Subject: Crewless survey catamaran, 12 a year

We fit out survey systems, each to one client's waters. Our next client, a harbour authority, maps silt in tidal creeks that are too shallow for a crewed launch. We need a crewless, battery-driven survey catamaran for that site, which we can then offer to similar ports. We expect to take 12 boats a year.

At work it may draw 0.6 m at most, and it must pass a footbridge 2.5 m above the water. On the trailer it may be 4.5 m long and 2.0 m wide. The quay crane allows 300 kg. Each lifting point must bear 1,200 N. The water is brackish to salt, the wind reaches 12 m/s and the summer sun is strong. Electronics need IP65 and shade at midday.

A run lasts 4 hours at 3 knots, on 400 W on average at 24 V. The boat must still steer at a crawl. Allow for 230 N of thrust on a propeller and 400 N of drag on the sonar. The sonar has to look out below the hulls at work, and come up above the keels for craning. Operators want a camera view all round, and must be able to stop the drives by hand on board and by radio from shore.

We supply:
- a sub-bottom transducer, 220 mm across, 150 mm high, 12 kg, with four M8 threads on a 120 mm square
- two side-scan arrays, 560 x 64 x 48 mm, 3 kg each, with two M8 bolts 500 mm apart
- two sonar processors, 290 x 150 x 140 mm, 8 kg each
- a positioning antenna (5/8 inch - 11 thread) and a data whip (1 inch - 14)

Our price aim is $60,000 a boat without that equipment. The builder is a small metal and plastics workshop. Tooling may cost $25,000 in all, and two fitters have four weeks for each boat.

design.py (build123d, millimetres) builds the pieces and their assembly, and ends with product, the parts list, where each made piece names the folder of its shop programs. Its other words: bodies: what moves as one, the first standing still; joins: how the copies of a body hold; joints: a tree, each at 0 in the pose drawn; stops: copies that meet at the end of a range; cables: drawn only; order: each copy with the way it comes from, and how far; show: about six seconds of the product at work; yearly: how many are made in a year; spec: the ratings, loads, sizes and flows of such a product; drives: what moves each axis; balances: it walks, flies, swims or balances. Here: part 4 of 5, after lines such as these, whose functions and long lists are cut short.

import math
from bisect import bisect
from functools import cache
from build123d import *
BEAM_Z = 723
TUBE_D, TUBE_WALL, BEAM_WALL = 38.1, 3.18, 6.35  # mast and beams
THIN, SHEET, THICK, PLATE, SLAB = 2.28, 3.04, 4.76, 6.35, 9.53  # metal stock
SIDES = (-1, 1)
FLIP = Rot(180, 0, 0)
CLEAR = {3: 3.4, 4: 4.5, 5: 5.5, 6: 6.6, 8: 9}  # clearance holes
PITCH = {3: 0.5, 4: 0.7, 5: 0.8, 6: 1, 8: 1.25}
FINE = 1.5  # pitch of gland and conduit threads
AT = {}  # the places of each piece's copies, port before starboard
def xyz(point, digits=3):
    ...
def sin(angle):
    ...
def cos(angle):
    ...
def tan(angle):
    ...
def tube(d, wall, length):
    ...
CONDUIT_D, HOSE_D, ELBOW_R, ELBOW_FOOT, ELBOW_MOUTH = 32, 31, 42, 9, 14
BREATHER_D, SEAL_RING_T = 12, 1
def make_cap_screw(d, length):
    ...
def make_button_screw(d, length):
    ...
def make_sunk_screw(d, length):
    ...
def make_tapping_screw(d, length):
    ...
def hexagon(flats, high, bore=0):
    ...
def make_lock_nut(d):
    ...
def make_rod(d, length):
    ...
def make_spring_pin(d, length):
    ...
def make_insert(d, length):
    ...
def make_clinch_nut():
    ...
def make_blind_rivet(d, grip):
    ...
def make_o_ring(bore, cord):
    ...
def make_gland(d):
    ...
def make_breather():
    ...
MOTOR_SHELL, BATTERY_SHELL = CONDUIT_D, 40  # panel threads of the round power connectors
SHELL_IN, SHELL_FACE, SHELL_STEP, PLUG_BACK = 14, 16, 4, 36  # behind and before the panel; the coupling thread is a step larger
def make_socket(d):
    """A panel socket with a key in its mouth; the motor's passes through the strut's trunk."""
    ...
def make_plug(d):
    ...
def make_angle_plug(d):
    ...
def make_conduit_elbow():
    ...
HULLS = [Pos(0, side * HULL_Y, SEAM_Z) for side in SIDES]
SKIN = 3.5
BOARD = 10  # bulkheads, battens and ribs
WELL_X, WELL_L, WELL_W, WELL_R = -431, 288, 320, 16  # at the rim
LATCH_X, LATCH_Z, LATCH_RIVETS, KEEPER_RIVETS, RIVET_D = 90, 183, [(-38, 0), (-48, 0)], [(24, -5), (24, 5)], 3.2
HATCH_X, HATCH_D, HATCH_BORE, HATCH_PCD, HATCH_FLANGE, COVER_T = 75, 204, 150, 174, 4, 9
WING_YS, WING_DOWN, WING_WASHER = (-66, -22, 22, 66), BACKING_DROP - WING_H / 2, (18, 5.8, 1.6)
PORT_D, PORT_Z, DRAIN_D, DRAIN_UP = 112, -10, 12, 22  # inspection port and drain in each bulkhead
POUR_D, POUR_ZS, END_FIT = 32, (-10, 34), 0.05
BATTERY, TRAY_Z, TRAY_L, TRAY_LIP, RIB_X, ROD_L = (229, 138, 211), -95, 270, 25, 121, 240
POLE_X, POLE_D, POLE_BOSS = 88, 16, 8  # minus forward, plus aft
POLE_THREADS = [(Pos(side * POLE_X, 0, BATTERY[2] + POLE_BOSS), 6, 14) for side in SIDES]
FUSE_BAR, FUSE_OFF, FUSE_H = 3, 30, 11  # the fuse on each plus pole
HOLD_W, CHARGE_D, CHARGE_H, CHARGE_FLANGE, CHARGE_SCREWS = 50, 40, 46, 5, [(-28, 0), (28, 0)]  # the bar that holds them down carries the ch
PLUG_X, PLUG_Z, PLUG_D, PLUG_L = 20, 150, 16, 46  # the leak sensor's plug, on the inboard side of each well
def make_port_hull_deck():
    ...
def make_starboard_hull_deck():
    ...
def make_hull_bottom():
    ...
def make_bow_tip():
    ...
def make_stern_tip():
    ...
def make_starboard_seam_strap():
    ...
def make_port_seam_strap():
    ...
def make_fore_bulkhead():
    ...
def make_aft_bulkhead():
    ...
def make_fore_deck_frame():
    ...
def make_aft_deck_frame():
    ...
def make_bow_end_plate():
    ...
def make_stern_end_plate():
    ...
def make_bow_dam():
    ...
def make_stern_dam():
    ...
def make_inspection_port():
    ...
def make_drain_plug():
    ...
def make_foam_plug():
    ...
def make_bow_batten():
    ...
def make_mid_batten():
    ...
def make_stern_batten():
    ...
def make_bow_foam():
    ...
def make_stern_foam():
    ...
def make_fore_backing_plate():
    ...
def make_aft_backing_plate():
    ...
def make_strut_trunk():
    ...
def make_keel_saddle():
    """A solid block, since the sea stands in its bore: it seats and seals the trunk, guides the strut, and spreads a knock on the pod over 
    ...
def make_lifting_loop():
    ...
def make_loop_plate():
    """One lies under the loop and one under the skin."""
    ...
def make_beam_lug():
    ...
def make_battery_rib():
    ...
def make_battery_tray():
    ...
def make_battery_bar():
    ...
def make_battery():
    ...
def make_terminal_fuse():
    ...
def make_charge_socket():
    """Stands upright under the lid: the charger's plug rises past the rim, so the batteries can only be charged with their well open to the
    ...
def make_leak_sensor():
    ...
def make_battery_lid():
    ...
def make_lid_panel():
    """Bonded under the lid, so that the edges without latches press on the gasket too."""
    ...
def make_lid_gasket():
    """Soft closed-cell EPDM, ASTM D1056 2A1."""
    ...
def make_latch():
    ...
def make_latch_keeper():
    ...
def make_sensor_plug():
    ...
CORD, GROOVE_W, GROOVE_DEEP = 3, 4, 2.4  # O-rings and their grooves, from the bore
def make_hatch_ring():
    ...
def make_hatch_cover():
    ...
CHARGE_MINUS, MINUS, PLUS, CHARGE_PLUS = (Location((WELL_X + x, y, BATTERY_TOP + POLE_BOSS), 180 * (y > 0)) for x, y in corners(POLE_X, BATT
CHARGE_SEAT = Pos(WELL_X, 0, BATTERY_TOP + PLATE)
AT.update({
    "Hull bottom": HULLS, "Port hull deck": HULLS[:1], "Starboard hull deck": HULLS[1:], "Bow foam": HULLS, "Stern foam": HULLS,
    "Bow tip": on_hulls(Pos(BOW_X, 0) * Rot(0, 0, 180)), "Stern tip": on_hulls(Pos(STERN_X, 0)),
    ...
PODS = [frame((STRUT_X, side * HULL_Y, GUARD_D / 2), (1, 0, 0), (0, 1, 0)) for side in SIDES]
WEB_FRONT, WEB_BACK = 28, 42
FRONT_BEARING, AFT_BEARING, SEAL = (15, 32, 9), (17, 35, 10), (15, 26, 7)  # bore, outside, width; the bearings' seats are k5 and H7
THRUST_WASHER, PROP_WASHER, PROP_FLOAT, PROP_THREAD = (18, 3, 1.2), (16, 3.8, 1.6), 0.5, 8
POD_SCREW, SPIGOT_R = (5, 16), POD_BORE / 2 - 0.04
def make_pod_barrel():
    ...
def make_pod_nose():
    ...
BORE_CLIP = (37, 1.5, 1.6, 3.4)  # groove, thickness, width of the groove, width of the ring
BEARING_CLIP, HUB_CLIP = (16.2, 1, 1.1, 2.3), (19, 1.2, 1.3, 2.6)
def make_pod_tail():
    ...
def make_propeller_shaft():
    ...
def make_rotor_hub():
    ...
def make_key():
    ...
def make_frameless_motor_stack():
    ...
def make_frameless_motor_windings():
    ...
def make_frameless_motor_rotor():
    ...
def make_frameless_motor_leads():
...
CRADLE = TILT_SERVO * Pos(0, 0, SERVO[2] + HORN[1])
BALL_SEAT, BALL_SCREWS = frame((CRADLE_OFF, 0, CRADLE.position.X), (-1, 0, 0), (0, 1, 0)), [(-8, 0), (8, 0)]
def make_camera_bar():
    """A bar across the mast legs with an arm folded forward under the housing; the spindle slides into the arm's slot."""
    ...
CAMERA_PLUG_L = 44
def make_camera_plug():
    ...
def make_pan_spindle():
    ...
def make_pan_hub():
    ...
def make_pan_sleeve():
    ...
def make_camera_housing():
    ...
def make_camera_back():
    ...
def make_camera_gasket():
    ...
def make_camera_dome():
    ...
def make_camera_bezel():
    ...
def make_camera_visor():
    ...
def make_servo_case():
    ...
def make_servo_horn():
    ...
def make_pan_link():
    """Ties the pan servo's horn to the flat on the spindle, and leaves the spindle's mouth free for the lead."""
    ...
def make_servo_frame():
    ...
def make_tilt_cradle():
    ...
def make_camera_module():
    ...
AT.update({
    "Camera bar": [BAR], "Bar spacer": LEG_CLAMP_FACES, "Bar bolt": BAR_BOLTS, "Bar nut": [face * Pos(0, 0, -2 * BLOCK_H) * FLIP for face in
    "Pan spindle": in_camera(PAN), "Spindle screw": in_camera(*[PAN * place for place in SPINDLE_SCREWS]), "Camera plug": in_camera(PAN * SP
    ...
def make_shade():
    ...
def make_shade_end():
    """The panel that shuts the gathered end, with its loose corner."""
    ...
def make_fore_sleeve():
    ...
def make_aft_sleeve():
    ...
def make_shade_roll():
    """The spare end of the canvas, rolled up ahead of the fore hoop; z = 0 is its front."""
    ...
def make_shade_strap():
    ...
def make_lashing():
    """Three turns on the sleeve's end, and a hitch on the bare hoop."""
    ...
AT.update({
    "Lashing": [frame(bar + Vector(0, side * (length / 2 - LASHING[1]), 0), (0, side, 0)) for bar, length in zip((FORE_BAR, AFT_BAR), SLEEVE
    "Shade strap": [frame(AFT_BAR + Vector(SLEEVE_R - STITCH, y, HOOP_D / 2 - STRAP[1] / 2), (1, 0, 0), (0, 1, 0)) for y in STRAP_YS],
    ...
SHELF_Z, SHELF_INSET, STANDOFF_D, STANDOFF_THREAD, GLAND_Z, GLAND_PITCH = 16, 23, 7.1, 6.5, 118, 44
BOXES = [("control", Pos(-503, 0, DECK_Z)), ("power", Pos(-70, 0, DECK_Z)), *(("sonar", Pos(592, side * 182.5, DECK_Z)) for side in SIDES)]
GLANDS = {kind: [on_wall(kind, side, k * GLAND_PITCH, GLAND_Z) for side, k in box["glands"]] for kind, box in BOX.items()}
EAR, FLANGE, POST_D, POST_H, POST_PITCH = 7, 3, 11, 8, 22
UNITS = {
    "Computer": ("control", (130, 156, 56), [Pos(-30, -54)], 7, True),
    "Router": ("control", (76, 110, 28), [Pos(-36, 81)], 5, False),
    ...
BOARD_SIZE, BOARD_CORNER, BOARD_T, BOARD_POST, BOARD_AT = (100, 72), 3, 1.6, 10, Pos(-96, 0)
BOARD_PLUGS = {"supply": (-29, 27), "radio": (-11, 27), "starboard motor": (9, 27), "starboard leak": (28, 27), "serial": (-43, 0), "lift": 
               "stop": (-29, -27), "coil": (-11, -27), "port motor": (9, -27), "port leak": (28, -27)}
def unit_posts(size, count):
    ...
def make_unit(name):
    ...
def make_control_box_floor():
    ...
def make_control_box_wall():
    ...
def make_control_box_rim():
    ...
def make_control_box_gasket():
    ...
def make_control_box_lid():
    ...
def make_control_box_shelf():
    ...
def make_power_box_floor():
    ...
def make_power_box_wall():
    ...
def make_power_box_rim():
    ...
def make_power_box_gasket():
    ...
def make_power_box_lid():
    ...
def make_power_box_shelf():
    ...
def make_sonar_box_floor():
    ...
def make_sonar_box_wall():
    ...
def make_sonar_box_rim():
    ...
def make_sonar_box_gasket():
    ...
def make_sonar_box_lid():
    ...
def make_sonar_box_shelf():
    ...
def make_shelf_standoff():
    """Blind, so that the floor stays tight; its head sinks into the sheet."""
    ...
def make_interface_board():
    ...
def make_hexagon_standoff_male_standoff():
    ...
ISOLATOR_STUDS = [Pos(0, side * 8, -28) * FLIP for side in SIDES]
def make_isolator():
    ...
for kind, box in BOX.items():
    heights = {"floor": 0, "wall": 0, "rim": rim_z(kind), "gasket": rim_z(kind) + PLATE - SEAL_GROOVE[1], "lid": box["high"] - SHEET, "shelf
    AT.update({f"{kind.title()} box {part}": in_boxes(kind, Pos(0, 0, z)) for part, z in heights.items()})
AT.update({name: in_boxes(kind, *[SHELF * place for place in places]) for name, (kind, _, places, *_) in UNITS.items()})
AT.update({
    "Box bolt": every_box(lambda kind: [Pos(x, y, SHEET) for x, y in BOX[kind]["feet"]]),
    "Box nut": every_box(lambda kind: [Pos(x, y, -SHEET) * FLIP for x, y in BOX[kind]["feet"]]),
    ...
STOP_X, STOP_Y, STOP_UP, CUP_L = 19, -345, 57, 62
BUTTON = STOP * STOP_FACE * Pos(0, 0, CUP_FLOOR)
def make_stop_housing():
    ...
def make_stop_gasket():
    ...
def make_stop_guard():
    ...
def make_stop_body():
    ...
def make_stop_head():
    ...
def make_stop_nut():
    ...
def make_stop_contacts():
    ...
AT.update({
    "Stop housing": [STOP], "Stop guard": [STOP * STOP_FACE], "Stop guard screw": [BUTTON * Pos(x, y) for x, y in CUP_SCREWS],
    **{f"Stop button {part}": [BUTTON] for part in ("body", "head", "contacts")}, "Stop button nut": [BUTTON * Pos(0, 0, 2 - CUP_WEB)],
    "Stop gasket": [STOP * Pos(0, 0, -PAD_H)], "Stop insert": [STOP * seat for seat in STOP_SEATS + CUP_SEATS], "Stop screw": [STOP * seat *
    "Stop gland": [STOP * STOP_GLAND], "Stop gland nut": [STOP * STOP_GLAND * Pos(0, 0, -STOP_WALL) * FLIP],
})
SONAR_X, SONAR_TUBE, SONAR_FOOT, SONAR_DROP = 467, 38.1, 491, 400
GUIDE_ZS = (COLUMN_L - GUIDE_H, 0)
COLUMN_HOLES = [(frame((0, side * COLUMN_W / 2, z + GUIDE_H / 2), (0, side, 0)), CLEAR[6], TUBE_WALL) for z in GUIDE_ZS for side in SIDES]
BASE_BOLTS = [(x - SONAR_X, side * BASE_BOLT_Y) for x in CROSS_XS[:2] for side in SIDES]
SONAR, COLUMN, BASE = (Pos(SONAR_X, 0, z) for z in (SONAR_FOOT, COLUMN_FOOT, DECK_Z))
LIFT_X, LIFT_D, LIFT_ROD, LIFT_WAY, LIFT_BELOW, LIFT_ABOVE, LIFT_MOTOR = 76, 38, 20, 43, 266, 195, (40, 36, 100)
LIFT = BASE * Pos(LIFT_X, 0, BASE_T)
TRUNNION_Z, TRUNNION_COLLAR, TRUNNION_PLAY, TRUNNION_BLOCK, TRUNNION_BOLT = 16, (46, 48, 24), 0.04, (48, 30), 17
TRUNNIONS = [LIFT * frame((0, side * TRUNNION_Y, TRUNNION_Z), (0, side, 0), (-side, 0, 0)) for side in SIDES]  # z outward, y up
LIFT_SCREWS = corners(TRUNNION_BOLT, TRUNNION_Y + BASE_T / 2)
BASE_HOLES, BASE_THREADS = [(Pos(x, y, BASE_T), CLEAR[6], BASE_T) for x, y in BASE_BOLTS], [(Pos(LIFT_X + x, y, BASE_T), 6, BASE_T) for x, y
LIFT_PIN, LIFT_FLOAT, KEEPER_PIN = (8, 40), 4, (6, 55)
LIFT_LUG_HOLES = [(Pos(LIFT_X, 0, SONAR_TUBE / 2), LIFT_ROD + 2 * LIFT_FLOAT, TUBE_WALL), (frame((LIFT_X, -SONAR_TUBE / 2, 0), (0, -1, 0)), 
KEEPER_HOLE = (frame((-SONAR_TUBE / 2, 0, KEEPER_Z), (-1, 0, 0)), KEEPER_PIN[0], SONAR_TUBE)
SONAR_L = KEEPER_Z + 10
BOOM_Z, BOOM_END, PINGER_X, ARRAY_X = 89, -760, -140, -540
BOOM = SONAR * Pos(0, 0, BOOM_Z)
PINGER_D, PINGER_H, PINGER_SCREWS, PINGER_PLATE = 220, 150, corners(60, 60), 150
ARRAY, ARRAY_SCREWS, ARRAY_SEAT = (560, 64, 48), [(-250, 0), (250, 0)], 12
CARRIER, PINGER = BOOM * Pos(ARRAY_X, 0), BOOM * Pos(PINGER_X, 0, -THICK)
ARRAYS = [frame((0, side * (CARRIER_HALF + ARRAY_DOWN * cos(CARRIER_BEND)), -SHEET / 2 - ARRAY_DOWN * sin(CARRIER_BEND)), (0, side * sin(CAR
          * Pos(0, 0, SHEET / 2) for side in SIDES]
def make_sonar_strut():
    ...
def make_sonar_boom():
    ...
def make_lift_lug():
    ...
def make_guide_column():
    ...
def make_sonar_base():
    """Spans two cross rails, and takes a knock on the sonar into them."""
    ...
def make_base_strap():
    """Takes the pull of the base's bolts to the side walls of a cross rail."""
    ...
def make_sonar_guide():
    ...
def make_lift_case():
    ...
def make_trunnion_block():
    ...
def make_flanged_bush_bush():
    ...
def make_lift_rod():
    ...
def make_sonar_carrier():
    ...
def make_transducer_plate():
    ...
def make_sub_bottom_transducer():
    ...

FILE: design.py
def make_side_scan_array():
    with BuildPart() as array:
        with BuildSketch():
            SlotOverall(*ARRAY[:2])
        extrude(amount=ARRAY[2])
        fillet(array.edges().group_by(Axis.Z)[-1], 12)
        with Locations(*[(x, y, ARRAY[2]) for x, y in ARRAY_SCREWS]):
            CounterBoreHole(CLEAR[8] / 2, 8, ARRAY[2] - ARRAY_SEAT)
    return array.part


ARRAY_BOLTS = [CARRIER * place * Pos(x, y) for place in ARRAYS for x, y in ARRAY_SCREWS]
LIFT_LUG = SONAR * Pos(0, 0, SONAR_TUBE / 2)
AT.update({
    "Sonar base": [BASE], "Base bolt": [BASE * place for place, *_ in BASE_HOLES], "Base nut": [BASE * Pos(x, y, -SHEET - RAIL_H - PLATE) * FLIP for x, y in BASE_BOLTS],
    "Base strap": [Pos(x, 0, BEAM_Z + BLOCK_H - PLATE) for x in CROSS_XS[:2]],
    "Guide column": [COLUMN], "Sonar guide": [COLUMN * Pos(0, 0, z) for z in GUIDE_ZS], "Guide screw": [COLUMN * place for place, *_ in COLUMN_HOLES],
    "Lift actuator case": [LIFT], "Lift actuator rod": [LIFT], "Lift screw": [LIFT * Pos(x, y, TRUNNION_BLOCK[1]) for x, y in LIFT_SCREWS],
    "Trunnion block": TRUNNIONS, "Trunnion bush": [block * FLIP for block in TRUNNIONS],
    "Lift lug": [LIFT_LUG], "Lift pin": [LIFT_LUG * LIFT_LUG_HOLES[1][0] * Pos(0, 0, (LIFT_PIN[1] - SONAR_TUBE) / 2)],
    "Sonar strut": [SONAR], "Keeper pin": [SONAR * KEEPER_HOLE[0] * Pos(0, 0, (KEEPER_PIN[1] - SONAR_TUBE) / 2)],
    "Sonar boom": [BOOM * Pos(0, 0, SONAR_TUBE / 2)], "Sonar carrier": [CARRIER], "Transducer plate": [PINGER],
    "Sub-bottom transducer": [PINGER], "Transducer screw": [PINGER * Pos(x, y, THICK) for x, y in PINGER_SCREWS],
    "Side-scan array": [CARRIER * place for place in ARRAYS],
    "Array bolt": [place * Pos(0, 0, ARRAY_SEAT) for place in ARRAY_BOLTS], "Array nut": [place * Pos(0, 0, -SHEET) * FLIP for place in ARRAY_BOLTS],
})


# ---------------------------------------------------------------- cables
BEND = 3.6  # diameters to a bend's radius
BLACK_LEAD, RED_LEAD, YELLOW_LEAD, GREY_LEAD = "black rubber", "red rubber", "yellow rubber", "grey rubber"


def run(points, radius, body="boat"):
    """A way round the given corners, as points with their directions; (point, radius) gives a corner a radius of its own."""
    spots = [Vector(p[0]) if isinstance(p, tuple) and len(p) == 2 else Vector(p) for p in points]
    ways = [(b - a).normalized() for a, b in zip(spots, spots[1:])]
    through = [(spots[0], ways[0])]
    for point, spot, into, out in zip(points[1:], spots[1:], ways, ways[1:]):
        reach = (point[1] if isinstance(point, tuple) and len(point) == 2 else radius) * tan(into.get_angle(out) / 2)
        through += [(spot - into * reach, into), (spot + out * reach, out)] if reach > 0.5 else []
    return [[body, xyz(spot), xyz(way)] for spot, way in through + [(spots[-1], ways[-1])]]


def lead(d, finish, *points, body="boat"):
    return {"d": d, "finish": finish, "through": run(points, BEND * d, body)}


def point(place, x=0, y=0, z=0):
    return (place * Pos(x, y, z)).position


def post(name, k, copy=0):
    _, size, _, count, _ = UNITS[name]
    return point(AT[name][copy] * unit_posts(size, count)[k], z=POST_H)


def plug(name):
    return point(AT["Interface board"][0], *BOARD_PLUGS[name], BOARD_T)


def over(spot, z):
    return Vector(spot.X, spot.Y, DECK_Z + z)


def jumper(d, finish, a, b, z):
    return lead(d, finish, a, over(a, z), over(b, z), b)


def gland(number, k):
    kind, place = BOXES[number]
    return place * GLANDS[kind][k]


def into(port, terminal, depth=34):
    """From a gland or fitting to a terminal in its box."""
    return [point(port, z=-depth), over(terminal, GLAND_Z), terminal]


def out_of(port, terminal, depth=34):
    return into(port, terminal, depth)[::-1]


HEAVY, HEAVY_R = 10, 32  # 25 mm2 battery lead, and its tightest bend
MOTOR_POST, MINUS_POST, PLUS_POST, PULSE_POST = range(4)  # a motor controller's terminals
SOUND_POST, SUPPLY_POST, DATA_POST = range(3)  # a sonar processor's


def motor_hose(side):
    """The corners of the arch from a strut to the power box."""
    foot, head = point(AT["Strut plug"][side], z=PLUG_BACK), point(AT["Motor plug"][side], ELBOW_R + 2, 0, ELBOW_FOOT + ELBOW_R)
    return [foot, (over(foot, 420), 300), (over(foot + (head - foot) * 0.64, 420), 250), (over(head, 255), 110), head]


def motor_leads(side):
    """From the pod to the socket on its strut, through the hose from plug to plug, and from the box's socket to the controller."""
    pod, terminal = PODS[side], post("Motor controller", MOTOR_POST, side)
    return [lead(12, BLACK_LEAD, point(pod, 0, 45, WEB_BACK + 2.5), (point(pod, 0, 45, -8), 36), point(pod, 0, 200, -8), point(pod, 0, 400, 0), point(AT["Strut socket"][side], z=-SHELL_IN)),
            lead(12, BLACK_LEAD, *motor_hose(side)), lead(12, BLACK_LEAD, point(AT["Motor socket"][side], z=-SHELL_IN), over(terminal, GLAND_Z), terminal)]


def pole_shift(pole):
    return Vector(SIDES[pole] * (HEAVY / 2 + 0.6), 0, 0)


def battery_hose(side, shift=Vector()):
    elbow, end = AT["Hatch elbow"][side], AT["Battery plug"][side]
    return [point(elbow, ELBOW_R + 2, 0, ELBOW_FOOT + ELBOW_R) + shift, (point(elbow, 150, 0, ELBOW_FOOT + ELBOW_R) + shift, 150),
            (point(end, z=190) + shift, 150), point(end, z=PLUG_BACK) + shift]


def from_pole(side, pole):
    """From a pair's minus pole, or the fuse on its plus pole, down behind the batteries, along the hull, up through the hatch and the hose, to the plug."""
    hull, shift, fused = HULLS[side], pole_shift(pole), point(PLUS, 6.5, -FUSE_OFF, FUSE_BAR + FUSE_H + 5)
    start = ([point(MINUS, 0, -POLE_D / 2, -2), point(MINUS, 0, -FUSE_OFF - 26, -2)], [fused])[pole]
    y = start[-1].Y
    return heavy((BLACK_LEAD, RED_LEAD)[pole], *(point(hull, *spot) for spot in start), point(hull, WELL_X + 132, y, fused.Z), point(hull, WELL_X + 134, y / 3, 40),
                 point(hull, HATCH_X, 0, 40) + shift, (point(AT["Hatch elbow"][side], z=ELBOW_FOOT + ELBOW_R) + shift, ELBOW_R), *battery_hose(side, shift)[1:])


def well_leads(side):
    """The links that put a hull's two batteries in parallel, and the leads of its charge socket; all come off with the terminal screws."""
    minus, plus, charge_minus, charge_plus, seat = (HULLS[side] * place for place in (MINUS, PLUS, CHARGE_MINUS, CHARGE_PLUS, CHARGE_SEAT))
    links = [heavy(finish, point(a, 0, POLE_D / 2, -2), point(seat, x, 0, 24), point(b, 0, POLE_D / 2, -2))
             for finish, a, b, x in ((BLACK_LEAD, minus, charge_minus, -POLE_X), (RED_LEAD, plus, charge_plus, POLE_X))]
    return links + [lead(5, BLACK_LEAD, point(seat, -CHARGE_D / 2, 0, 18), point(seat, -64, 0, 18), point(charge_minus, 5.6, 5.6, -2)),
                    lead(5, RED_LEAD, point(seat, CHARGE_D / 2, 0, 18), point(seat, 68, 0, 18), point(charge_plus, 20, 0, 19), point(charge_plus, 5, 4 - FUSE_OFF, FUSE_BAR + FUSE_H + 5))]


def contact(name, side, pole, depth=SHELL_IN):
    return point(AT[name][side], z=-depth) + pole_shift(pole)


def heavy(finish, *points):
    return {"d": HEAVY, "finish": finish, "through": run(points, HEAVY_R)}


def heavy_jumper(a, b, z):
    return heavy(RED_LEAD, a, over(a, z), over(b, z), b)


def stud(k, reach=0):
    """The isolator's outlet (0) or battery side (1)."""
    return point(AT["Isolator"][0] * ISOLATOR_STUDS[k], z=reach)


def leak_leads(side):
    """From sensor to sensor, up the well's aft corner and along its wall, clear of the batteries, and from the plug to the power box."""
    hull, inboard, socket = HULLS[side], -SIDES[side], AT["Sensor plug"][side]
    middle, aft = AT["Leak sensor"][2 * side:2 * side + 2]
    sensor, far, way = point(middle, 0, 15, 6), point(aft, 0, 15, 6), AT["Bulkhead gland"][side]
    slot, port = Vector(DECK_GLANDS[side]), gland(1, 3 * side)
    deck = [over(slot, 66), Vector(-400, -250, DECK_Z + 74), Vector(-325, -215, DECK_Z + GLAND_Z)] if side == 0 else [over(slot, GLAND_Z)]
    return [lead(4, GREY_LEAD, far, far + Vector(0, 0, 25), point(way, z=-60), point(way, z=80), point(middle, z=120), point(middle, z=12)),
            lead(4, GREY_LEAD, sensor, sensor + Vector(0, 0, 25), point(hull, -280, 60 * inboard, -110), point(hull, -298, 143 * inboard, 0), point(hull, -298, 143 * inboard, PLUG_Z),
                 (point(socket, z=-20), 12.5), point(socket, z=-7)),
            lead(8 - 2 * side, (YELLOW_LEAD, BLACK_LEAD)[side], point(socket, z=PLUG_L), point(socket, z=PLUG_L + 50), over(slot, -105), *deck, point(port, z=55),
                 *into(port, plug(("port leak", "starboard leak")[side])))]

def down_the_mast(k, terminal):
    """The k-th lead's way along the port brace, down beside the shade to the deck, forward in a service loop, and into the control box."""
    lane, port, z = LANE_Y + LANE_PITCH * k, gland(0, k), 4 + 7 * k
    return [*(point(BRACES[0], *beside_brace(k, TIE_ALONG + off)) for off in (47, -47)), Vector(185 - 8 * k, -318, 1200), Vector(185 - 8 * k, -lane, DECK_Z + 4), Vector(-200, -lane, DECK_Z + 4),
            Vector(-300, -lane - 45, DECK_Z + 30 + z), Vector(-500, -lane - 45, DECK_Z + 20 + z),
            Vector(-500, -232, DECK_Z + 12 + z), Vector(-320, -232, DECK_Z + z), over(point(port, z=48), z), point(port, z=48), *into(port, terminal)]


def into_sonar_box(side, port, k):
    terminal, z = post("Sonar processor", k, side), 197 + 8 * k
    return [point(port, z=-44), over(point(port, z=-44), z), over(terminal, z), terminal]


def sonar_leads(side):
    way, data, power = SIDES[side], gland(0, 3 + 3 * side), gland(1, 4 + 2 * side)
    inner, middle, outer, lane = gland(2 + side, 2 - 2 * side), gland(2 + side, 1), gland(2 + side, 2 * side), LANE_Y + LANE_PITCH * side
    up_strut = run([point(SONAR, x, 9.55 * way, z) for x, z in ((PINGER_X + PINGER_D / 2 - 0.4, -36), (0, -36), (0, SONAR_L + 18), (-27, SONAR_L + 18))], 20, "sonar")
    array = AT["Side-scan array"][side] * Pos(ARRAY[0] / 2, 0, ARRAY[2] / 3)
    return [{"d": 6, "finish": BLACK_LEAD, "through": up_strut + run([over(point(inner, z=55), GLAND_Z + 40), point(inner, z=55), *into_sonar_box(side, inner, SOUND_POST)], 26)},
            lead(6, BLACK_LEAD, array.position, point(array, 30), point(PINGER, -70, way * 125, -70), point(PINGER, -PINGER_D / 2 * cos(70), way * PINGER_D / 2 * sin(70), -70), body="sonar"),
            lead(6, BLACK_LEAD, *out_of(power, post("Fuse block", 1 + side), 26), point(power, z=85), point(middle, z=70), *into_sonar_box(side, middle, SUPPLY_POST)),
            lead(6, YELLOW_LEAD, *out_of(data, post("Router", 3 + side)), point(data, z=48), over(point(data, z=48), 4 + 7 * side), Vector(-320, lane, DECK_Z + 4 + 7 * side),
                 Vector(280 - 10 * side, lane, DECK_Z + 4), over(point(outer, z=105 + 10 * side), 4 + 40 * side), point(outer, z=105 + 10 * side), *into_sonar_box(side, outer, DATA_POST))]


def lift_lead():
    port, motor = gland(1, 9), point(LIFT, LIFT_MOTOR[0], 0, LIFT_ABOVE - LIFT_MOTOR[2])
    return lead(6, BLACK_LEAD, motor, over(motor, 70), over(point(LIFT, 10, -46), 70), Vector(330, -46, DECK_Z + 70), over(point(port, z=110), 85), point(port, z=55), *into(port, post("Lift driver", 3)))


def down_to_power_box(k, start, terminal, drop):
    port = gland(1, k)
    return lead(5, BLACK_LEAD, start, start - Vector(0, 0, drop), Vector(point(port, z=60).X, 335 + 8 * (k - 7), 1150), Vector(point(port, z=60).X, 300, DECK_Z + GLAND_Z + 8 * (8 - k)),
                point(port, z=60), *into(port, terminal, 22))


def in_housing(place, points):
    return [point(CAMERA * place, *p) for p in points]


WHIP_FOOT, GNSS_FOOT, EYEBALL = HEAD * WHIP_SEAT, AT["GNSS antenna"][0] * Pos(*GNSS_PLUG), CRADLE * BALL_SEAT
# Rails: 24 V, 90 A (170 A peak) from the two hulls in series, each with two batteries in parallel (110 Ah) and a 200 A fuse on its plus pole, in 25 mm2 through the 300 A isolator to the main fuse's holder;
#   24 V, 85 A (165 A peak) from its 175 A fuse through the 250 A contactor to the drive fuses: 80 A and 16 mm2 to each motor controller, 5 A to the lift driver;
#   24 V, 8 A from its 30 A fuse to the fuse block, so that link, position and lamp outlive a fault of the drives: 5 A a way to each sonar processor, to the lamp,
#   and to converter and interface board;
#   12 V, 5 A from the converter to computer and router, and by way of the computer to the camera and its two servos;
#   5 V, 0.5 A on the interface board; 5 V, 2 A from the computer to GNSS receiver and inertial unit.
# Charging: 14.4 V, 20 A for each hull from a charger ashore with two isolated outputs, through the socket in its open well and a 30 A fuse.
# Thrusters: each has a controller for 40 A (80 A peak), a lead with phases and Hall signals, plugged at its strut and at the power box, and a pulse input from the interface board.
# Sonar lift: one lead with motor and potentiometer to the lift driver, which takes its depth as a pulse from the interface board.
# Stop button and stop radio lie in series with the contactor's coil, through the interface board's plugs "stop", "radio" and "coil";
#   the resistor across the contactor fills the controllers' capacitors, and passes 0.1 A at most, too little to turn a drive.
# Leak sensors: two in parallel in each hull, through its blue plug to the interface board, which reports to the computer on its "serial" plug.
# Camera and servos: through the pan spindle to the plug under it, and down the mast to the computer. Antennas: coaxial leads to router and GNSS receiver.
# Transducers: up the strut to the sonar processors.
CABLES = [
    *({"d": HOSE_D, "finish": BLACK_LEAD, "through": run(hose(side), 0)} for hose in (motor_hose, battery_hose) for side in (0, 1)),
    # 24 V: batteries, their series link, isolator, fuses, contactor, motor controllers, motors
    *(from_pole(side, pole) for side in (0, 1) for pole in (0, 1)),
    heavy(BLACK_LEAD, contact("Battery socket", 0, 0), contact("Battery socket", 0, 0, 45), over(Vector(10, -130), 182), over(Vector(10, 130), 182),
          contact("Battery socket", 1, 1, 45), contact("Battery socket", 1, 1)),
    heavy(RED_LEAD, contact("Battery socket", 0, 1), stud(1, 48), stud(1)),
    heavy(BLACK_LEAD, contact("Battery socket", 1, 0), contact("Battery socket", 1, 0, 50), over(post("Bus bar", 4), GLAND_Z), post("Bus bar", 4)),
    heavy(RED_LEAD, stud(0), stud(0, 48), post("Main fuse", 1)),
    heavy_jumper(post("Main fuse", 0), post("Contactor", 0), 115), heavy_jumper(post("Contactor", 2), post("Drive fuses", 3), 120),
    *(jumper(8, RED_LEAD, post("Drive fuses", 2 * side), post("Motor controller", PLUS_POST, side), 100) for side in (0, 1)),
    *(jumper(8, BLACK_LEAD, post("Bus bar", side), post("Motor controller", MINUS_POST, side), 140 - 40 * side) for side in (0, 1)),
    *(cable for side in (0, 1) for cable in motor_leads(side)),
    *(jumper(3, RED_LEAD, post("Precharge resistor", k), post("Contactor", 2 * k), 96 + 38 * k) for k in (0, 1)),
    jumper(5, RED_LEAD, post("Main fuse", 2), post("Fuse block", 0), 140), jumper(5, BLACK_LEAD, post("Bus bar", 3), post("Fuse block", 5), 90),
    # parallel links and charging
    *(cable for side in (0, 1) for cable in well_leads(side)),
    # sonar lift
    jumper(3, RED_LEAD, post("Drive fuses", 1), post("Lift driver", 0), 148), jumper(3, BLACK_LEAD, post("Bus bar", 2), post("Lift driver", 1), 105),
    jumper(3, GREY_LEAD, post("Lift driver", 2), plug("lift"), 154), lift_lead(),
    # interface board
    jumper(4, RED_LEAD, post("Fuse block", 3), plug("supply"), 150), jumper(4, GREY_LEAD, post("Contactor", 1), plug("coil"), 160),
    *(jumper(3, GREY_LEAD, post("Motor controller", PULSE_POST, side), plug(name), 85) for side, name in enumerate(("port motor", "starboard motor"))),
    lead(5, BLACK_LEAD, point(BUTTON, z=-47), Vector(215, STOP_Y, BUTTON.position.Z), Vector(215, 0, BUTTON.position.Z), point(gland(1, 5), z=85), *into(gland(1, 5), plug("stop"))),
    down_to_power_box(7, AT["Stop radio"][0].position, plug("radio"), 50), down_to_power_box(8, AT["Lamp"][0].position, post("Fuse block", 4), 150),
    *(cable for side in (0, 1) for cable in leak_leads(side)),
    # control box
    lead(7, BLACK_LEAD, post("Fuse block", 3), over(post("Fuse block", 3), 170), over(point(gland(1, 1), z=-150), 170), point(gland(1, 1), z=-50), *into(gland(0, 4), post("Converter", 0), 24)),
    lead(5, GREY_LEAD, *out_of(gland(1, 2), plug("serial"), 26), *into(gland(0, 5), post("Computer", 6), 26)),
    jumper(4, RED_LEAD, post("Converter", 1), post("Computer", 5), 130), jumper(4, RED_LEAD, post("Converter", 2), post("Router", 2), 85),
    jumper(5, YELLOW_LEAD, post("Router", 1), post("Computer", 4), 140), jumper(4, GREY_LEAD, post("Computer", 0), post("GNSS receiver", 0), 104),
    jumper(4, GREY_LEAD, post("Computer", 3), post("Inertial unit", 0), 104),
    # mast
    lead(6, BLACK_LEAD, point(WHIP_FOOT, z=MOUNT_H + 25), point(WHIP_FOOT, z=-40), (228, -135, 1660), (232, -180, 1470), (284, -226, 1420), *down_the_mast(0, post("Router", 0))),
    lead(6, BLACK_LEAD, GNSS_FOOT.position, point(GNSS_FOOT, z=-200), (262, -245, 1570), (262, -228, 1432), *down_the_mast(1, post("GNSS receiver", 1))),
    {"d": 4, "finish": BLACK_LEAD, "through": run(in_housing(PAN, [(7, 10, 76), (7, 45, 76), (-31, 45, 50), (-31, 16, 50)]), 15, "camera pan")
     + run(in_housing(PAN, [(-16, 0, 50), (0, 0, 50), (0, 0, SPINDLE_END + 8)]), 15)},
    lead(5, BLACK_LEAD, *(point(AT["Camera plug"][0], z=CAMERA_PLUG_L + z) for z in (0, 24)), (250, -200, 1352), (286, -246, 1398), *down_the_mast(2, post("Computer", 2))),
    lead(2, GREY_LEAD, *in_housing(Pos(), [(10, -10, 88), (42, -10, 88), (42, -10, 112), (42, 0, 112)]), body="camera pan"),
    {"d": 3, "finish": GREY_LEAD, "through": run(in_housing(Pos(), [(6, -12, PAN_Z + SERVO_AXIS - SERVO[0]), (6, -12, 30), (-14, EYE_UP, 30), (-14, EYE_UP, 46)]), 14, "camera pan")
     + run(in_housing(EYEBALL, [(0, -14, -10), (0, -14, 0)]), 10, "camera tilt")},
    *(cable for side in (0, 1) for cable in sonar_leads(side)),
]


def placed(piece, name):
    return [place * piece for place in AT[name]]


if __name__ == "__main__":
    assembly = Compound(children=[
        *placed(make_hull_bottom(), "Hull bottom"),  # Hull bottom
        *placed(make_port_hull_deck(), "Port hull deck"),  # Port hull deck
        *placed(make_starboard_hull_deck(), "Starboard hull deck"),  # Starboard hull deck
        *placed(make_bow_tip(), "Bow tip"),  # Bow tip
        *placed(make_stern_tip(), "Stern tip"),  # Stern tip
        *placed(make_fore_bulkhead(), "Fore bulkhead"),  # Fore bulkhead
        *placed(make_aft_bulkhead(), "Aft bulkhead"),  # Aft bulkhead
        *placed(make_fore_deck_frame(), "Fore deck frame"),  # Fore deck frame
        *placed(make_aft_deck_frame(), "Aft deck frame"),  # Aft deck frame
        *placed(make_bow_end_plate(), "Bow end plate"),  # Bow end plate
        *placed(make_stern_end_plate(), "Stern end plate"),  # Stern end plate
        *placed(make_bow_dam(), "Bow dam"),  # Bow dam
        *placed(make_stern_dam(), "Stern dam"),  # Stern dam
        *placed(make_port_seam_strap(), "Port seam strap"),  # Port seam strap
        *placed(make_starboard_seam_strap(), "Starboard seam strap"),  # Starboard seam strap
        *placed(make_keel_saddle(), "Keel saddle"),  # Keel saddle
        *placed(make_gland(12), "Bulkhead gland"),  # Bulkhead gland
        *placed(make_bow_batten(), "Bow batten"),  # Bow batten
        *placed(make_mid_batten(), "Mid batten"),  # Mid batten
        *placed(make_stern_batten(), "Stern batten"),  # Stern batten
        *placed(make_battery_rib(), "Battery rib"),  # Battery rib
        *placed(make_inspection_port(), "Inspection port"),  # Inspection port
        *placed(make_drain_plug(), "Drain plug"),  # Drain plug
        *placed(make_foam_plug(), "Foam plug"),  # Foam plug
        *placed(make_bow_foam(), "Bow foam"),  # Bow foam
        *placed(make_stern_foam(), "Stern foam"),  # Stern foam
        *placed(make_fore_backing_plate(), "Fore backing plate"),  # Fore backing plate
        *placed(make_aft_backing_plate(), "Aft backing plate"),  # Aft backing plate
        *placed(tube(*WING_WASHER), "Backing washer"),  # Backing washer
        *placed(make_cap_screw(6, 20), "Backing screw"),  # Backing screw
        *placed(make_strut_trunk(), "Strut trunk"),  # Strut trunk
        *placed(make_lifting_loop(), "Lifting loop"),  # Lifting loop
        *placed(make_loop_plate(), "Loop plate"),  # Loop plate
        *placed(tube(12, 1.9, SEAL_RING_T), "Loop seal"),  # Loop seal
        *placed(make_cap_screw(8, 25), "Loop screw"),  # Loop screw
        *placed(make_beam_lug(), "Beam lug"),  # Beam lug
        *placed(make_cap_screw(8, 25), "Lug screw"),  # Lug screw
        *placed(make_cap_screw(8, 75), "Beam bolt"),  # Beam bolt
        *placed(make_lock_nut(8), "Beam nut"),  # Beam nut
        *placed(make_battery_tray(), "Battery tray"),  # Battery tray
        *placed(make_tapping_screw(4.2, 19), "Tray screw"),  # Tray screw
        *placed(make_clinch_nut(), "Tray nut"),  # Tray nut
        *placed(make_rod(6, ROD_L), "Battery rod"),  # Battery rod
        *placed(make_battery(), "Battery"),  # Battery
        *placed(make_battery_bar(), "Battery bar"),  # Battery bar
        *placed(make_lock_nut(6), "Battery nut"),  # Battery nut
        *placed(make_terminal_fuse(), "Battery fuse"),  # Battery fuse
        *placed(make_terminal_fuse(), "Charge fuse"),  # Charge fuse
        *placed(make_cap_screw(6, 12), "Terminal screw"),  # Terminal screw
        *placed(make_charge_socket(), "Charge socket"),  # Charge socket
        *placed(make_button_screw(4, 10), "Charge socket screw"),  # Charge socket screw
        *placed(make_leak_sensor(), "Leak sensor"),  # Leak sensor
        *placed(make_sensor_plug(), "Sensor plug"),  # Sensor plug
        *placed(hexagon(19, 2.8, PLUG_D), "Sensor plug nut"),  # Sensor plug nut
        *placed(make_battery_lid(), "Battery lid"),  # Battery lid
        *placed(make_lid_panel(), "Lid panel"),  # Lid panel
        *placed(make_lid_gasket(), "Lid gasket"),  # Lid gasket
        *placed(make_latch(), "Latch"),  # Latch
        *placed(make_latch_keeper(), "Latch keeper"),  # Latch keeper
        *placed(make_blind_rivet(RIVET_D, SKIN + 1), "Latch rivet"),  # Latch rivet
        *placed(make_blind_rivet(RIVET_D, SKIN + 1), "Keeper rivet"),  # Keeper rivet
        *placed(make_hatch_ring(), "Hatch ring"),  # Hatch ring
        *placed(make_hatch_cover(), "Hatch cover"),  # Hatch cover
        *placed(make_o_ring(145, CORD), "Hatch O-ring"),  # Hatch O-ring
        *placed(make_button_screw(5, 20), "Hatch screw"),  # Hatch screw
        *placed(make_breather(), "Hatch breather"),  # Hatch breather
        *placed(make_conduit_elbow(), "Hatch elbow"),  # Hatch elbow
        *placed(make_pod_barrel(), "Pod barrel"),  # Pod barrel
        *placed(make_pod_nose(), "Pod nose"),  # Pod nose
        *placed(make_pod_tail(), "Pod tail"),  # Pod tail
        *placed(make_thruster_strut(), "Thruster strut"),  # Thruster strut
        *placed(make_guard_ring(), "Guard ring"),  # Guard ring
        *placed(make_guard_stay(), "Guard stay"),  # Guard stay
        *placed(make_propeller_shaft(), "Propeller shaft"),  # Propeller shaft
        *placed(make_rotor_hub(), "Rotor hub"),  # Rotor hub
        *placed(make_key(), "Hub key"),  # Hub key
        *placed(make_frameless_motor_stack(), "Thruster stator"),  # Thruster stator
        *placed(make_frameless_motor_windings(), "Thruster windings"),  # Thruster windings
        *placed(make_frameless_motor_leads(), "Thruster motor leads"),  # Thruster motor leads
        *placed(make_frameless_motor_rotor(), "Thruster rotor"),  # Thruster rotor
        *placed(make_inner_ring(*FRONT_BEARING), "Front bearing inner ring"),  # Front bearing inner ring
        *placed(make_outer_ring(*FRONT_BEARING), "Front bearing outer ring"),  # Front bearing outer ring
        *placed(make_inner_ring(*AFT_BEARING), "Aft bearing inner ring"),  # Aft bearing inner ring
        *placed(make_outer_ring(*AFT_BEARING), "Aft bearing outer ring"),  # Aft bearing outer ring
        *placed(make_shaft_seal(*SEAL), "Shaft seal"),  # Shaft seal
        *placed(make_circlip(*BORE_CLIP, way=-1), "Bore circlip"),  # Bore circlip
        *placed(make_circlip(*BEARING_CLIP), "Bearing circlip"),  # Bearing circlip
        *placed(make_circlip(*HUB_CLIP), "Hub circlip"),  # Hub circlip
        *placed(make_o_ring(111, CORD), "Pod O-ring"),  # Pod O-ring
        *placed(make_sunk_screw(*POD_SCREW), "Pod screw"),  # Pod screw
        *placed(make_port_propeller(), "Port propeller"),  # Port propeller
        *placed(make_starboard_propeller(), "Starboard propeller"),  # Starboard propeller
        *placed(make_drive_pin(), "Drive pin"),  # Drive pin
        *placed(tube(*THRUST_WASHER), "Thrust washer"),  # Thrust washer
        *placed(tube(*PROP_WASHER), "Propeller washer"),  # Propeller washer
        *placed(make_lock_nut(PROP_THREAD), "Propeller nut"),  # Propeller nut
        *placed(make_anode(), "Anode"),  # Anode
        *placed(make_cap_screw(6, 16), "Anode screw"),  # Anode screw
        *placed(make_strut_clamp(), "Strut clamp"),  # Strut clamp
        *placed(make_cap_screw(8, 35), "Strut clamp screw"),  # Strut clamp screw
        *placed(make_cap_screw(8, 30), "Strut pinch screw"),  # Strut pinch screw
        *placed(make_socket(MOTOR_SHELL), "Strut socket"),  # Strut socket
        *placed(make_plug(MOTOR_SHELL), "Strut plug"),  # Strut plug
        *placed(make_crossbeam(), "Crossbeam"),  # Crossbeam
        *placed(make_beam_plug(), "Beam plug"),  # Beam plug
        *placed(make_spring_pin(*BEAM_PIN), "Beam pin"),  # Beam pin
        *placed(make_tube_clamp(), "Tube clamp"),  # Tube clamp
        *placed(make_inner_rail(), "Inner rail"),  # Inner rail
        *placed(make_outer_rail(), "Outer rail"),  # Outer rail
        *placed(make_cross_rail(), "Cross rail"),  # Cross rail
        *placed(make_deck_plate(), "Deck plate"),  # Deck plate
        *placed(make_cap_screw(6, 60), "Rail bolt"),  # Rail bolt
        *placed(make_lock_nut(6), "Rail nut"),  # Rail nut
        *placed(make_gland(16), "Deck gland"),  # Deck gland
        *placed(hexagon(24, 8, 16), "Deck gland nut"),  # Deck gland nut
        *placed(make_deck_tie(), "Deck tie"),  # Deck tie
        *placed(make_fork_clamp(), "Fork clamp"),  # Fork clamp
        *placed(make_cap_screw(8, 30), "Fork screw"),  # Fork screw
        *placed(make_cap_screw(8, 35), "Fork bolt"),  # Fork bolt
        *placed(make_lock_nut(8), "Fork nut"),  # Fork nut
        *placed(make_mast_leg(), "Mast leg"),  # Mast leg
        *placed(make_mast_brace(), "Mast brace"),  # Mast brace
        *placed(make_brace_tie(), "Brace tie"),  # Brace tie
        *placed(tube(TUBE_D + 2 * TIE_T, TIE_T, TIE_W), "Brace band"),  # Brace band
        *placed(make_mast_eye(), "Mast eye"),  # Mast eye
        *placed(make_fore_hoop(), "Fore hoop"),  # Fore hoop
        *placed(make_aft_hoop(), "Aft hoop"),  # Aft hoop
        *placed(make_hoop_socket(), "Hoop socket"),  # Hoop socket
        *placed(make_cap_screw(8, 30), "Socket screw"),  # Socket screw
        *placed(make_cap_screw(6, 45), "Hoop bolt"),  # Hoop bolt
        *placed(make_lock_nut(6), "Hoop nut"),  # Hoop nut
        *placed(make_masthead(), "Masthead"),  # Masthead
        *placed(make_cap_screw(8, 25), "Masthead bolt"),  # Masthead bolt
        *placed(make_lock_nut(8), "Masthead nut"),  # Masthead nut
        *placed(make_whip_mount(), "Whip mount"),  # Whip mount
        *placed(hexagon(24, 8, 16), "Whip nut"),  # Whip nut
        *placed(make_whip_antenna(), "Whip antenna"),  # Whip antenna
        *placed(make_antenna_pole(), "Antenna pole"),  # Antenna pole
        *placed(make_pole_plate(), "Pole plate"),  # Pole plate
        *placed(make_cap_screw(6, 35), "Pole screw"),  # Pole screw
        *placed(make_antenna_adapter(), "Antenna adapter"),  # Antenna adapter
        *placed(make_gnss_antenna(), "GNSS antenna"),  # GNSS antenna
        *placed(make_radio_bracket(), "Radio bracket"),  # Radio bracket
        *placed(make_cap_screw(6, 60), "Radio clamp bolt"),  # Radio clamp bolt
        *placed(make_lock_nut(6), "Radio clamp nut"),  # Radio clamp nut
        *placed(make_stop_radio(), "Stop radio"),  # Stop radio
        *placed(make_radio_whip(), "Radio whip"),  # Radio whip
        *placed(make_button_screw(5, 12), "Radio screw"),  # Radio screw
        *placed(make_lamp(), "Lamp"),  # Lamp
        *placed(make_button_screw(4, 10), "Lamp screw"),  # Lamp screw
        *placed(tube(12, 2.8, BAR_SPACER), "Bar spacer"),  # Bar spacer
        *placed(make_camera_bar(), "Camera bar"),  # Camera bar
        *placed(make_cap_screw(6, 110), "Bar bolt"),  # Bar bolt
        *placed(make_lock_nut(6), "Bar nut"),  # Bar nut
        *placed(make_pan_spindle(), "Pan spindle"),  # Pan spindle
        *placed(make_cap_screw(4, 10), "Spindle screw"),  # Spindle screw
        *placed(make_pan_hub(), "Pan hub"),  # Pan hub
        *placed(make_pan_sleeve(), "Pan sleeve"),  # Pan sleeve
        *placed(make_shaft_seal(*PAN_SEAL), "Pan seal"),  # Pan seal
        *placed(make_inner_ring(*PAN_BEARING), "Pan bearing inner ring"),  # Pan bearing inner ring
        *placed(make_outer_ring(*PAN_BEARING), "Pan bearing outer ring"),  # Pan bearing outer ring
        *placed(make_circlip(*PAN_CLIP), "Pan circlip"),  # Pan circlip
        *placed(make_camera_housing(), "Camera housing"),  # Camera housing
        *placed(make_camera_back(), "Camera back"),  # Camera back
        *placed(make_camera_gasket(), "Camera gasket"),  # Camera gasket
        *placed(make_button_screw(4, 10), "Camera back screw"),  # Camera back screw
        *placed(make_insert(4, 8), "Housing insert"),  # Housing insert
        *placed(make_insert(3, 6), "Small insert"),  # Small insert
        *placed(make_camera_dome(), "Camera dome"),  # Camera dome
        *placed(make_camera_bezel(), "Camera bezel"),  # Camera bezel
        *placed(make_button_screw(3, 10), "Bezel screw"),  # Bezel screw
        *placed(make_camera_visor(), "Camera visor"),  # Camera visor
        *placed(make_button_screw(4, 8), "Visor screw"),  # Visor screw
        *placed(make_camera_plug(), "Camera plug"),  # Camera plug
        *placed(make_servo_case(), "Servo case"),  # Servo case
        *placed(make_servo_horn(), "Servo horn"),  # Servo horn
        *placed(make_servo_frame(), "Servo frame"),  # Servo frame
        *placed(make_button_screw(3, 10), "Frame screw"),  # Frame screw
        *placed(make_pan_link(), "Pan link"),  # Pan link
        *placed(make_button_screw(3, 8), "Link screw"),  # Link screw
        *placed(make_tilt_cradle(), "Tilt cradle"),  # Tilt cradle
        *placed(make_camera_module(), "Camera module"),  # Camera module
        *placed(make_button_screw(3, 6), "Gimbal screw"),  # Gimbal screw
        *placed(make_shade(), "Shade"),  # Shade
        *placed(make_shade_end(), "Shade end"),  # Shade end
        *placed(make_shade_roll(), "Shade roll"),  # Shade roll
        *placed(make_fore_sleeve(), "Fore sleeve"),  # Fore sleeve
        *placed(make_aft_sleeve(), "Aft sleeve"),  # Aft sleeve
        *placed(make_shade_strap(), "Shade strap"),  # Shade strap
        *placed(make_lashing(), "Lashing"),  # Lashing
        *placed(make_control_box_floor(), "Control box floor"),  # Control box floor
        *placed(make_control_box_wall(), "Control box wall"),  # Control box wall
        *placed(make_control_box_rim(), "Control box rim"),  # Control box rim
        *placed(make_control_box_gasket(), "Control box gasket"),  # Control box gasket
        *placed(make_control_box_lid(), "Control box lid"),  # Control box lid
        *placed(make_control_box_shelf(), "Control box shelf"),  # Control box shelf
        *placed(make_power_box_floor(), "Power box floor"),  # Power box floor
        *placed(make_power_box_wall(), "Power box wall"),  # Power box wall
        *placed(make_power_box_rim(), "Power box rim"),  # Power box rim
        *placed(make_power_box_gasket(), "Power box gasket"),  # Power box gasket
        *placed(make_power_box_lid(), "Power box lid"),  # Power box lid
        *placed(make_power_box_shelf(), "Power box shelf"),  # Power box shelf
        *placed(make_sonar_box_floor(), "Sonar box floor"),  # Sonar box floor
        *placed(make_sonar_box_wall(), "Sonar box wall"),  # Sonar box wall
        *placed(make_sonar_box_rim(), "Sonar box rim"),  # Sonar box rim
        *placed(make_sonar_box_gasket(), "Sonar box gasket"),  # Sonar box gasket
        *placed(make_sonar_box_lid(), "Sonar box lid"),  # Sonar box lid
        *placed(make_sonar_box_shelf(), "Sonar box shelf"),  # Sonar box shelf
        *placed(make_cap_screw(6, 16), "Box bolt"),  # Box bolt
        *placed(make_lock_nut(6), "Box nut"),  # Box nut
        *placed(make_shelf_standoff(), "Shelf standoff"),  # Shelf standoff
        *placed(make_button_screw(5, 10), "Shelf screw"),  # Shelf screw
        *placed(make_button_screw(5, 10), "Lid screw"),  # Lid screw
        *placed(make_gland(16), "Box gland"),  # Box gland
        *placed(hexagon(24, 8, 16), "Box gland nut"),  # Box gland nut
        *placed(make_breather(), "Box breather"),  # Box breather
        *placed(hexagon(18, 6, BREATHER_D), "Breather nut"),  # Breather nut
        *placed(make_socket(MOTOR_SHELL), "Motor socket"),  # Motor socket
        *placed(make_angle_plug(MOTOR_SHELL), "Motor plug"),  # Motor plug
        *placed(make_socket(BATTERY_SHELL), "Battery socket"),  # Battery socket
        *placed(make_plug(BATTERY_SHELL), "Battery plug"),  # Battery plug
        *placed(hexagon(50, 7, BATTERY_SHELL), "Battery socket nut"),  # Battery socket nut
        *placed(hexagon(41, 7, CONDUIT_D), "Conduit nut"),  # Conduit nut
        *placed(make_isolator(), "Isolator"),  # Isolator
        *placed(make_unit("Computer"), "Computer"),  # Computer
        *placed(make_unit("Router"), "Router"),  # Router
        *placed(make_unit("GNSS receiver"), "GNSS receiver"),  # GNSS receiver
        *placed(make_unit("Inertial unit"), "Inertial unit"),  # Inertial unit
        *placed(make_unit("Converter"), "Converter"),  # Converter
        *placed(make_unit("Motor controller"), "Motor controller"),  # Motor controller
        *placed(make_unit("Contactor"), "Contactor"),  # Contactor
        *placed(make_unit("Main fuse"), "Main fuse"),  # Main fuse
        *placed(make_unit("Drive fuses"), "Drive fuses"),  # Drive fuses
        *placed(make_unit("Precharge resistor"), "Precharge resistor"),  # Precharge resistor
        *placed(make_unit("Lift driver"), "Lift driver"),  # Lift driver
        *placed(make_unit("Fuse block"), "Fuse block"),  # Fuse block
        *placed(make_unit("Bus bar"), "Bus bar"),  # Bus bar
        *placed(make_unit("Sonar processor"), "Sonar processor"),  # Sonar processor
        *placed(make_button_screw(4, 8), "Unit screw"),  # Unit screw
        *placed(make_interface_board(), "Interface board"),  # Interface board
        *placed(make_hexagon_standoff_male_standoff(), "Board post"),  # Board post
        *placed(make_button_screw(3, 6), "Board screw"),  # Board screw
        *placed(make_stop_housing(), "Stop housing"),  # Stop housing
        *placed(make_stop_guard(), "Stop guard"),  # Stop guard
        *placed(make_cap_screw(4, 40), "Stop guard screw"),  # Stop guard screw
        *placed(make_stop_gasket(), "Stop gasket"),  # Stop gasket
        *placed(make_stop_body(), "Stop button body"),  # Stop button body
        *placed(make_stop_head(), "Stop button head"),  # Stop button head
        *placed(make_stop_nut(), "Stop button nut"),  # Stop button nut
        *placed(make_stop_contacts(), "Stop button contacts"),  # Stop button contacts
        *placed(make_insert(4, 8), "Stop insert"),  # Stop insert
        *placed(make_button_screw(4, 10), "Stop screw"),  # Stop screw
        *placed(make_gland(12), "Stop gland"),  # Stop gland
        *placed(hexagon(18, 6, 12), "Stop gland nut"),  # Stop gland nut
        *placed(make_sonar_base(), "Sonar base"),  # Sonar base
        *placed(make_base_strap(), "Base strap"),  # Base strap
        *placed(make_cap_screw(6, 70), "Base bolt"),  # Base bolt
        *placed(make_lock_nut(6), "Base nut"),  # Base nut
        *placed(make_sonar_guide(), "Sonar guide"),  # Sonar guide
        *placed(make_guide_column(), "Guide column"),  # Guide column
        *placed(make_button_screw(6, 16), "Guide screw"),  # Guide screw
        *placed(make_lift_case(), "Lift actuator case"),  # Lift actuator case
        *placed(make_lift_rod(), "Lift actuator rod"),  # Lift actuator rod
        *placed(make_trunnion_block(), "Trunnion block"),  # Trunnion block
        *placed(make_flanged_bush_bush(), "Trunnion bush"),  # Trunnion bush
        *placed(make_cap_screw(6, 40), "Lift screw"),  # Lift screw
        *placed(make_lift_lug(), "Lift lug"),  # Lift lug
        *placed(make_spring_pin(*LIFT_PIN), "Lift pin"),  # Lift pin
        *placed(make_sonar_strut(), "Sonar strut"),  # Sonar strut
        *placed(make_spring_pin(*KEEPER_PIN), "Keeper pin"),  # Keeper pin
        *placed(make_sonar_boom(), "Sonar boom"),  # Sonar boom
        *placed(make_sonar_carrier(), "Sonar carrier"),  # Sonar carrier
        *placed(make_transducer_plate(), "Transducer plate"),  # Transducer plate
        *placed(make_cap_screw(8, 30), "Array bolt"),  # Array bolt
        *placed(make_lock_nut(8), "Array nut"),  # Array nut
        *placed(make_sub_bottom_transducer(), "Sub-bottom transducer"),  # Sub-bottom transducer
        *placed(make_side_scan_array(), "Side-scan array"),  # Side-scan array
        *placed(make_cap_screw(8, 20), "Transducer screw"),  # Transducer screw
    ])


# ---------------------------------------------------------------- pieces
BAR_ALLOY, SOFT_ALLOY, SHEET_ALLOY = "aluminium 6061-T6", "aluminium 6063-T6", "aluminium 5052-H32"
STAINLESS, ACETAL, CHLOROPRENE = "stainless steel 316", "acetal (POM)", "rubber CR"

YELLOW, PAINT, CANVAS, CREAM, BLUE = "#f4cf0a plastic", "#f4cf0a paint", "#c4a283 fabric", "#e0dccd plastic", "#1c55b4 plastic"
METAL, SILVER, POD_FINISH, WHITE, BLACK = "aluminium", "#e2e2e6 anodised aluminium", "black anodised aluminium", "white plastic", "black plastic"
LIFT_NAME = "linear actuator 24 V 2.5 A, 1000 N, stroke 400, 10 mm/s, self-locking, trunnion 12, potentiometer, limit switches, stainless rod, IP68"
MOTOR = "frameless torque motor 115 x 25, bore 72, 4.3 N m, Hall sensors"
SERVO_NAME = "geared smart servo 12 V, 1 N m, magnetic encoder"
RADIO = "remote stop receiver 900 MHz with relay and whip, 24 V 1 W"
STOP_NAME = "emergency stop button 22 mm, 40 mm head, twist release, 2 NC"
RIVET = "blind rivet 3.2 x 8, closed end, dome, stainless, grip 3.5 to 5"
BOARD_POST_NAME = "male-female hexagon standoff M3 x 10 + 6, 5.5 across flats, brass"


def made(material, finish=None):
    return {"material": material, "finish": finish or material}


def stock(name, finish=STAINLESS):
    return {"bought": name, "finish": finish}


def bought(name, material, finish, grams, *threads):
    return {"bought": name, "material": material, "finish": finish, "grams": grams} | ({"threads": list(threads)} if threads else {})


def circlip(name, grams):
    return bought(name, "spring steel", "blackened steel", grams) | {"flexible": True}


def spring_pin(d, length, grams):
    return bought(f"slotted spring pin ISO 8752 {d} x {length}, stainless", "stainless spring steel 301", STAINLESS, grams)


def thread(d, first, last, pitch, male=False, place=Pos()):
    return {"male": male, "d": d, "pitch": round(pitch, 3), "from": xyz((place * Pos(0, 0, first)).position), "to": xyz((place * Pos(0, 0, last)).position)}


def tapped(holes):
    return [thread(d, 0, -depth, PITCH[d], place=place) for place, d, depth in holes]


def socket(name, d, grams):
    return bought(name, "PA6", BLACK, grams, thread(d, 0, -SHELL_IN, FINE, True), thread(d + SHELL_STEP, SHELL_FACE, 4, FINE, True))


def power_plug(name, d, grams):
    return bought(name, "PA6", BLACK, grams, thread(d + SHELL_STEP, 6, SHELL_FACE, FINE))


MOTOR_CONTACTS, BATTERY_CONTACTS = "3 contacts of 80 A and 5 for signals, keyed, IP68", "2 contacts of 200 A, keyed, IP68"
MOTOR_SOCKET = socket(f"panel socket M32 x 1.5, {MOTOR_CONTACTS}", MOTOR_SHELL, 70)
BLIND_RIVET = bought(RIVET, STAINLESS, STAINLESS, 1) | {"set": True}
CABLE_TIE = bought("cable tie 4.8 x 200, nylon, 220 N", "PA6", BLACK, 1.3) | {"flexible": True}
CONDUIT_ELBOW = bought("conduit elbow M32 x 1.5 for 31 mm hose, IP68", "PA6", BLACK, 55, thread(CONDUIT_D, 0, -14, FINE, True))
BREATHER = bought("membrane breather M12 x 1.5, IP68", "PA6", BLACK, 4, thread(BREATHER_D, 0, -10, FINE, True))
# Screws in tapped metal are set in thread lock; those through a hull's skin, and the rivets, in polyurethane sealant, which is no piece here
# The ball bearings are the sealed kind, 2RS, and glands, fittings and plugs seat on their own sealing rings
PIECES = {
    # hulls
    "Hull bottom": made("ASA", YELLOW),
    "Port hull deck": made("ASA", YELLOW),
    "Starboard hull deck": made("ASA", YELLOW),
    "Bow tip": made(CHLOROPRENE, "black rubber"),
    "Stern tip": made(CHLOROPRENE, "black rubber"),
    "Fore bulkhead": made("ASA", WHITE),
    "Aft bulkhead": made("ASA", WHITE),
    "Fore deck frame": made("ASA", WHITE),
    "Aft deck frame": made("ASA", WHITE),
    "Bow end plate": made("ASA", WHITE),
    "Stern end plate": made("ASA", WHITE),
    "Bow dam": made("ASA", WHITE),
    "Stern dam": made("ASA", WHITE),
    "Port seam strap": made("ASA", WHITE),
    "Starboard seam strap": made("ASA", WHITE),
    "Keel saddle": made("ASA", WHITE),
    "Bulkhead gland": stock("GLAND M12", BLACK),
    "Bow batten": made("ASA", WHITE),
    "Mid batten": made("ASA", WHITE),
    "Stern batten": made("ASA", WHITE),
    "Battery rib": made("ASA", WHITE),
    "Inspection port": bought("screw-in inspection port 100 mm with seal", "ABS", WHITE, 110),
    "Drain plug": bought("drain plug M12 x 1.5 with seal, nylon", "PA6", BLACK, 4, thread(DRAIN_D, 0, -BOARD, FINE, True)),
    "Foam plug": bought("blanking plug M32 x 1.5 with seal, hexagon socket, nylon, IP68", "PA6", BLACK, 12, thread(POUR_D, 0, -BOARD, FINE, True)),
    "Bow foam": bought("two-part polyurethane pouring resin, rises to 39 litres of rigid foam", "resin", "#e6d9a8 plastic", 1250),
    "Stern foam": bought("two-part polyurethane pouring resin, rises to 26 litres of rigid foam", "resin", "#e6d9a8 plastic", 840),
    "Fore backing plate": made(STAINLESS),
    "Aft backing plate": made(STAINLESS),
    "Backing washer": bought("large washer ISO 7093 for M6, 6.4 x 18 x 1.6, stainless", STAINLESS, STAINLESS, 2.8),
    "Backing screw": stock("ISO4762 M6x20"),
    "Strut trunk": made("PVC", "grey plastic"),
    "Lifting loop": made(STAINLESS, PAINT),
    "Loop plate": made(STAINLESS, PAINT),
    "Loop seal": bought("flat sealing ring DIN 7603 8 x 12 x 1, copper, for M8", "copper", "copper", 0.5),
    "Loop screw": stock("ISO4762 M8x25"),
    "Beam lug": made(BAR_ALLOY, PAINT),
    "Lug screw": stock("ISO4762 M8x25"),
    "Beam bolt": stock("ISO4762 M8x75"),
    "Beam nut": stock("ISO7040 M8"),
    "Battery tray": made(SHEET_ALLOY, METAL),
    "Tray screw": stock("TAPPING 4.2x19"),
    "Tray nut": stock("CLINCH M6"),
    "Battery rod": stock(f"ROD M6x{ROD_L}"),
    "Battery": bought("sealed lead battery 12 V 55 Ah, AGM, group 22NF, M6 terminals, handle", "ABS", "dark grey plastic", 16500, *tapped(POLE_THREADS)),
    "Battery bar": made(BAR_ALLOY, METAL),
    "Battery nut": stock("ISO7040 M6"),
    "Battery fuse": bought("terminal fuse 200 A on its holder, for an M6 terminal", "copper", "red plastic", 70),
    "Charge fuse": bought("terminal fuse 30 A on its holder, for an M6 terminal", "copper", "red plastic", 70),
    "Terminal screw": stock("ISO4762 M6x12"),
    "Charge socket": bought("surface-mounting charging socket with screw cap, 2 contacts of 40 A, keyed, IP68", "PA6", BLACK, 75),
    "Charge socket screw": stock("ISO7380 M4x10"),
    "Leak sensor": bought("leak sensor, two probes, 5 V", "ABS", "blue plastic", 15),
    "Sensor plug": bought("bulkhead socket M16 with its plug, 2 poles, IP68", "PA6", BLUE, 45, thread(PLUG_D, 0, -7, FINE, True)),
    "Sensor plug nut": bought("thin panel nut M16x1.5, hexagon 19, 2.8 thick, brass", "brass", "nickel", 2.6, thread(PLUG_D, 0, 2.8, FINE)),
    "Battery lid": made("ASA", YELLOW),
    "Lid gasket": made("foam", "black rubber"),
    "Latch": bought("toggle latch 73 long, wire bail, stainless", STAINLESS, STAINLESS, 16),
    "Latch keeper": bought("catch plate for a toggle latch, 19 wide, stainless", STAINLESS, STAINLESS, 2),
    "Latch rivet": BLIND_RIVET,
    "Keeper rivet": BLIND_RIVET,
    "Hatch ring": made("ASA", YELLOW),
    "Hatch cover": made(ACETAL, BLACK),
    "Hatch O-ring": stock("ORING 145x3", "black rubber"),
    "Hatch screw": stock("ISO7380 M5x20"),
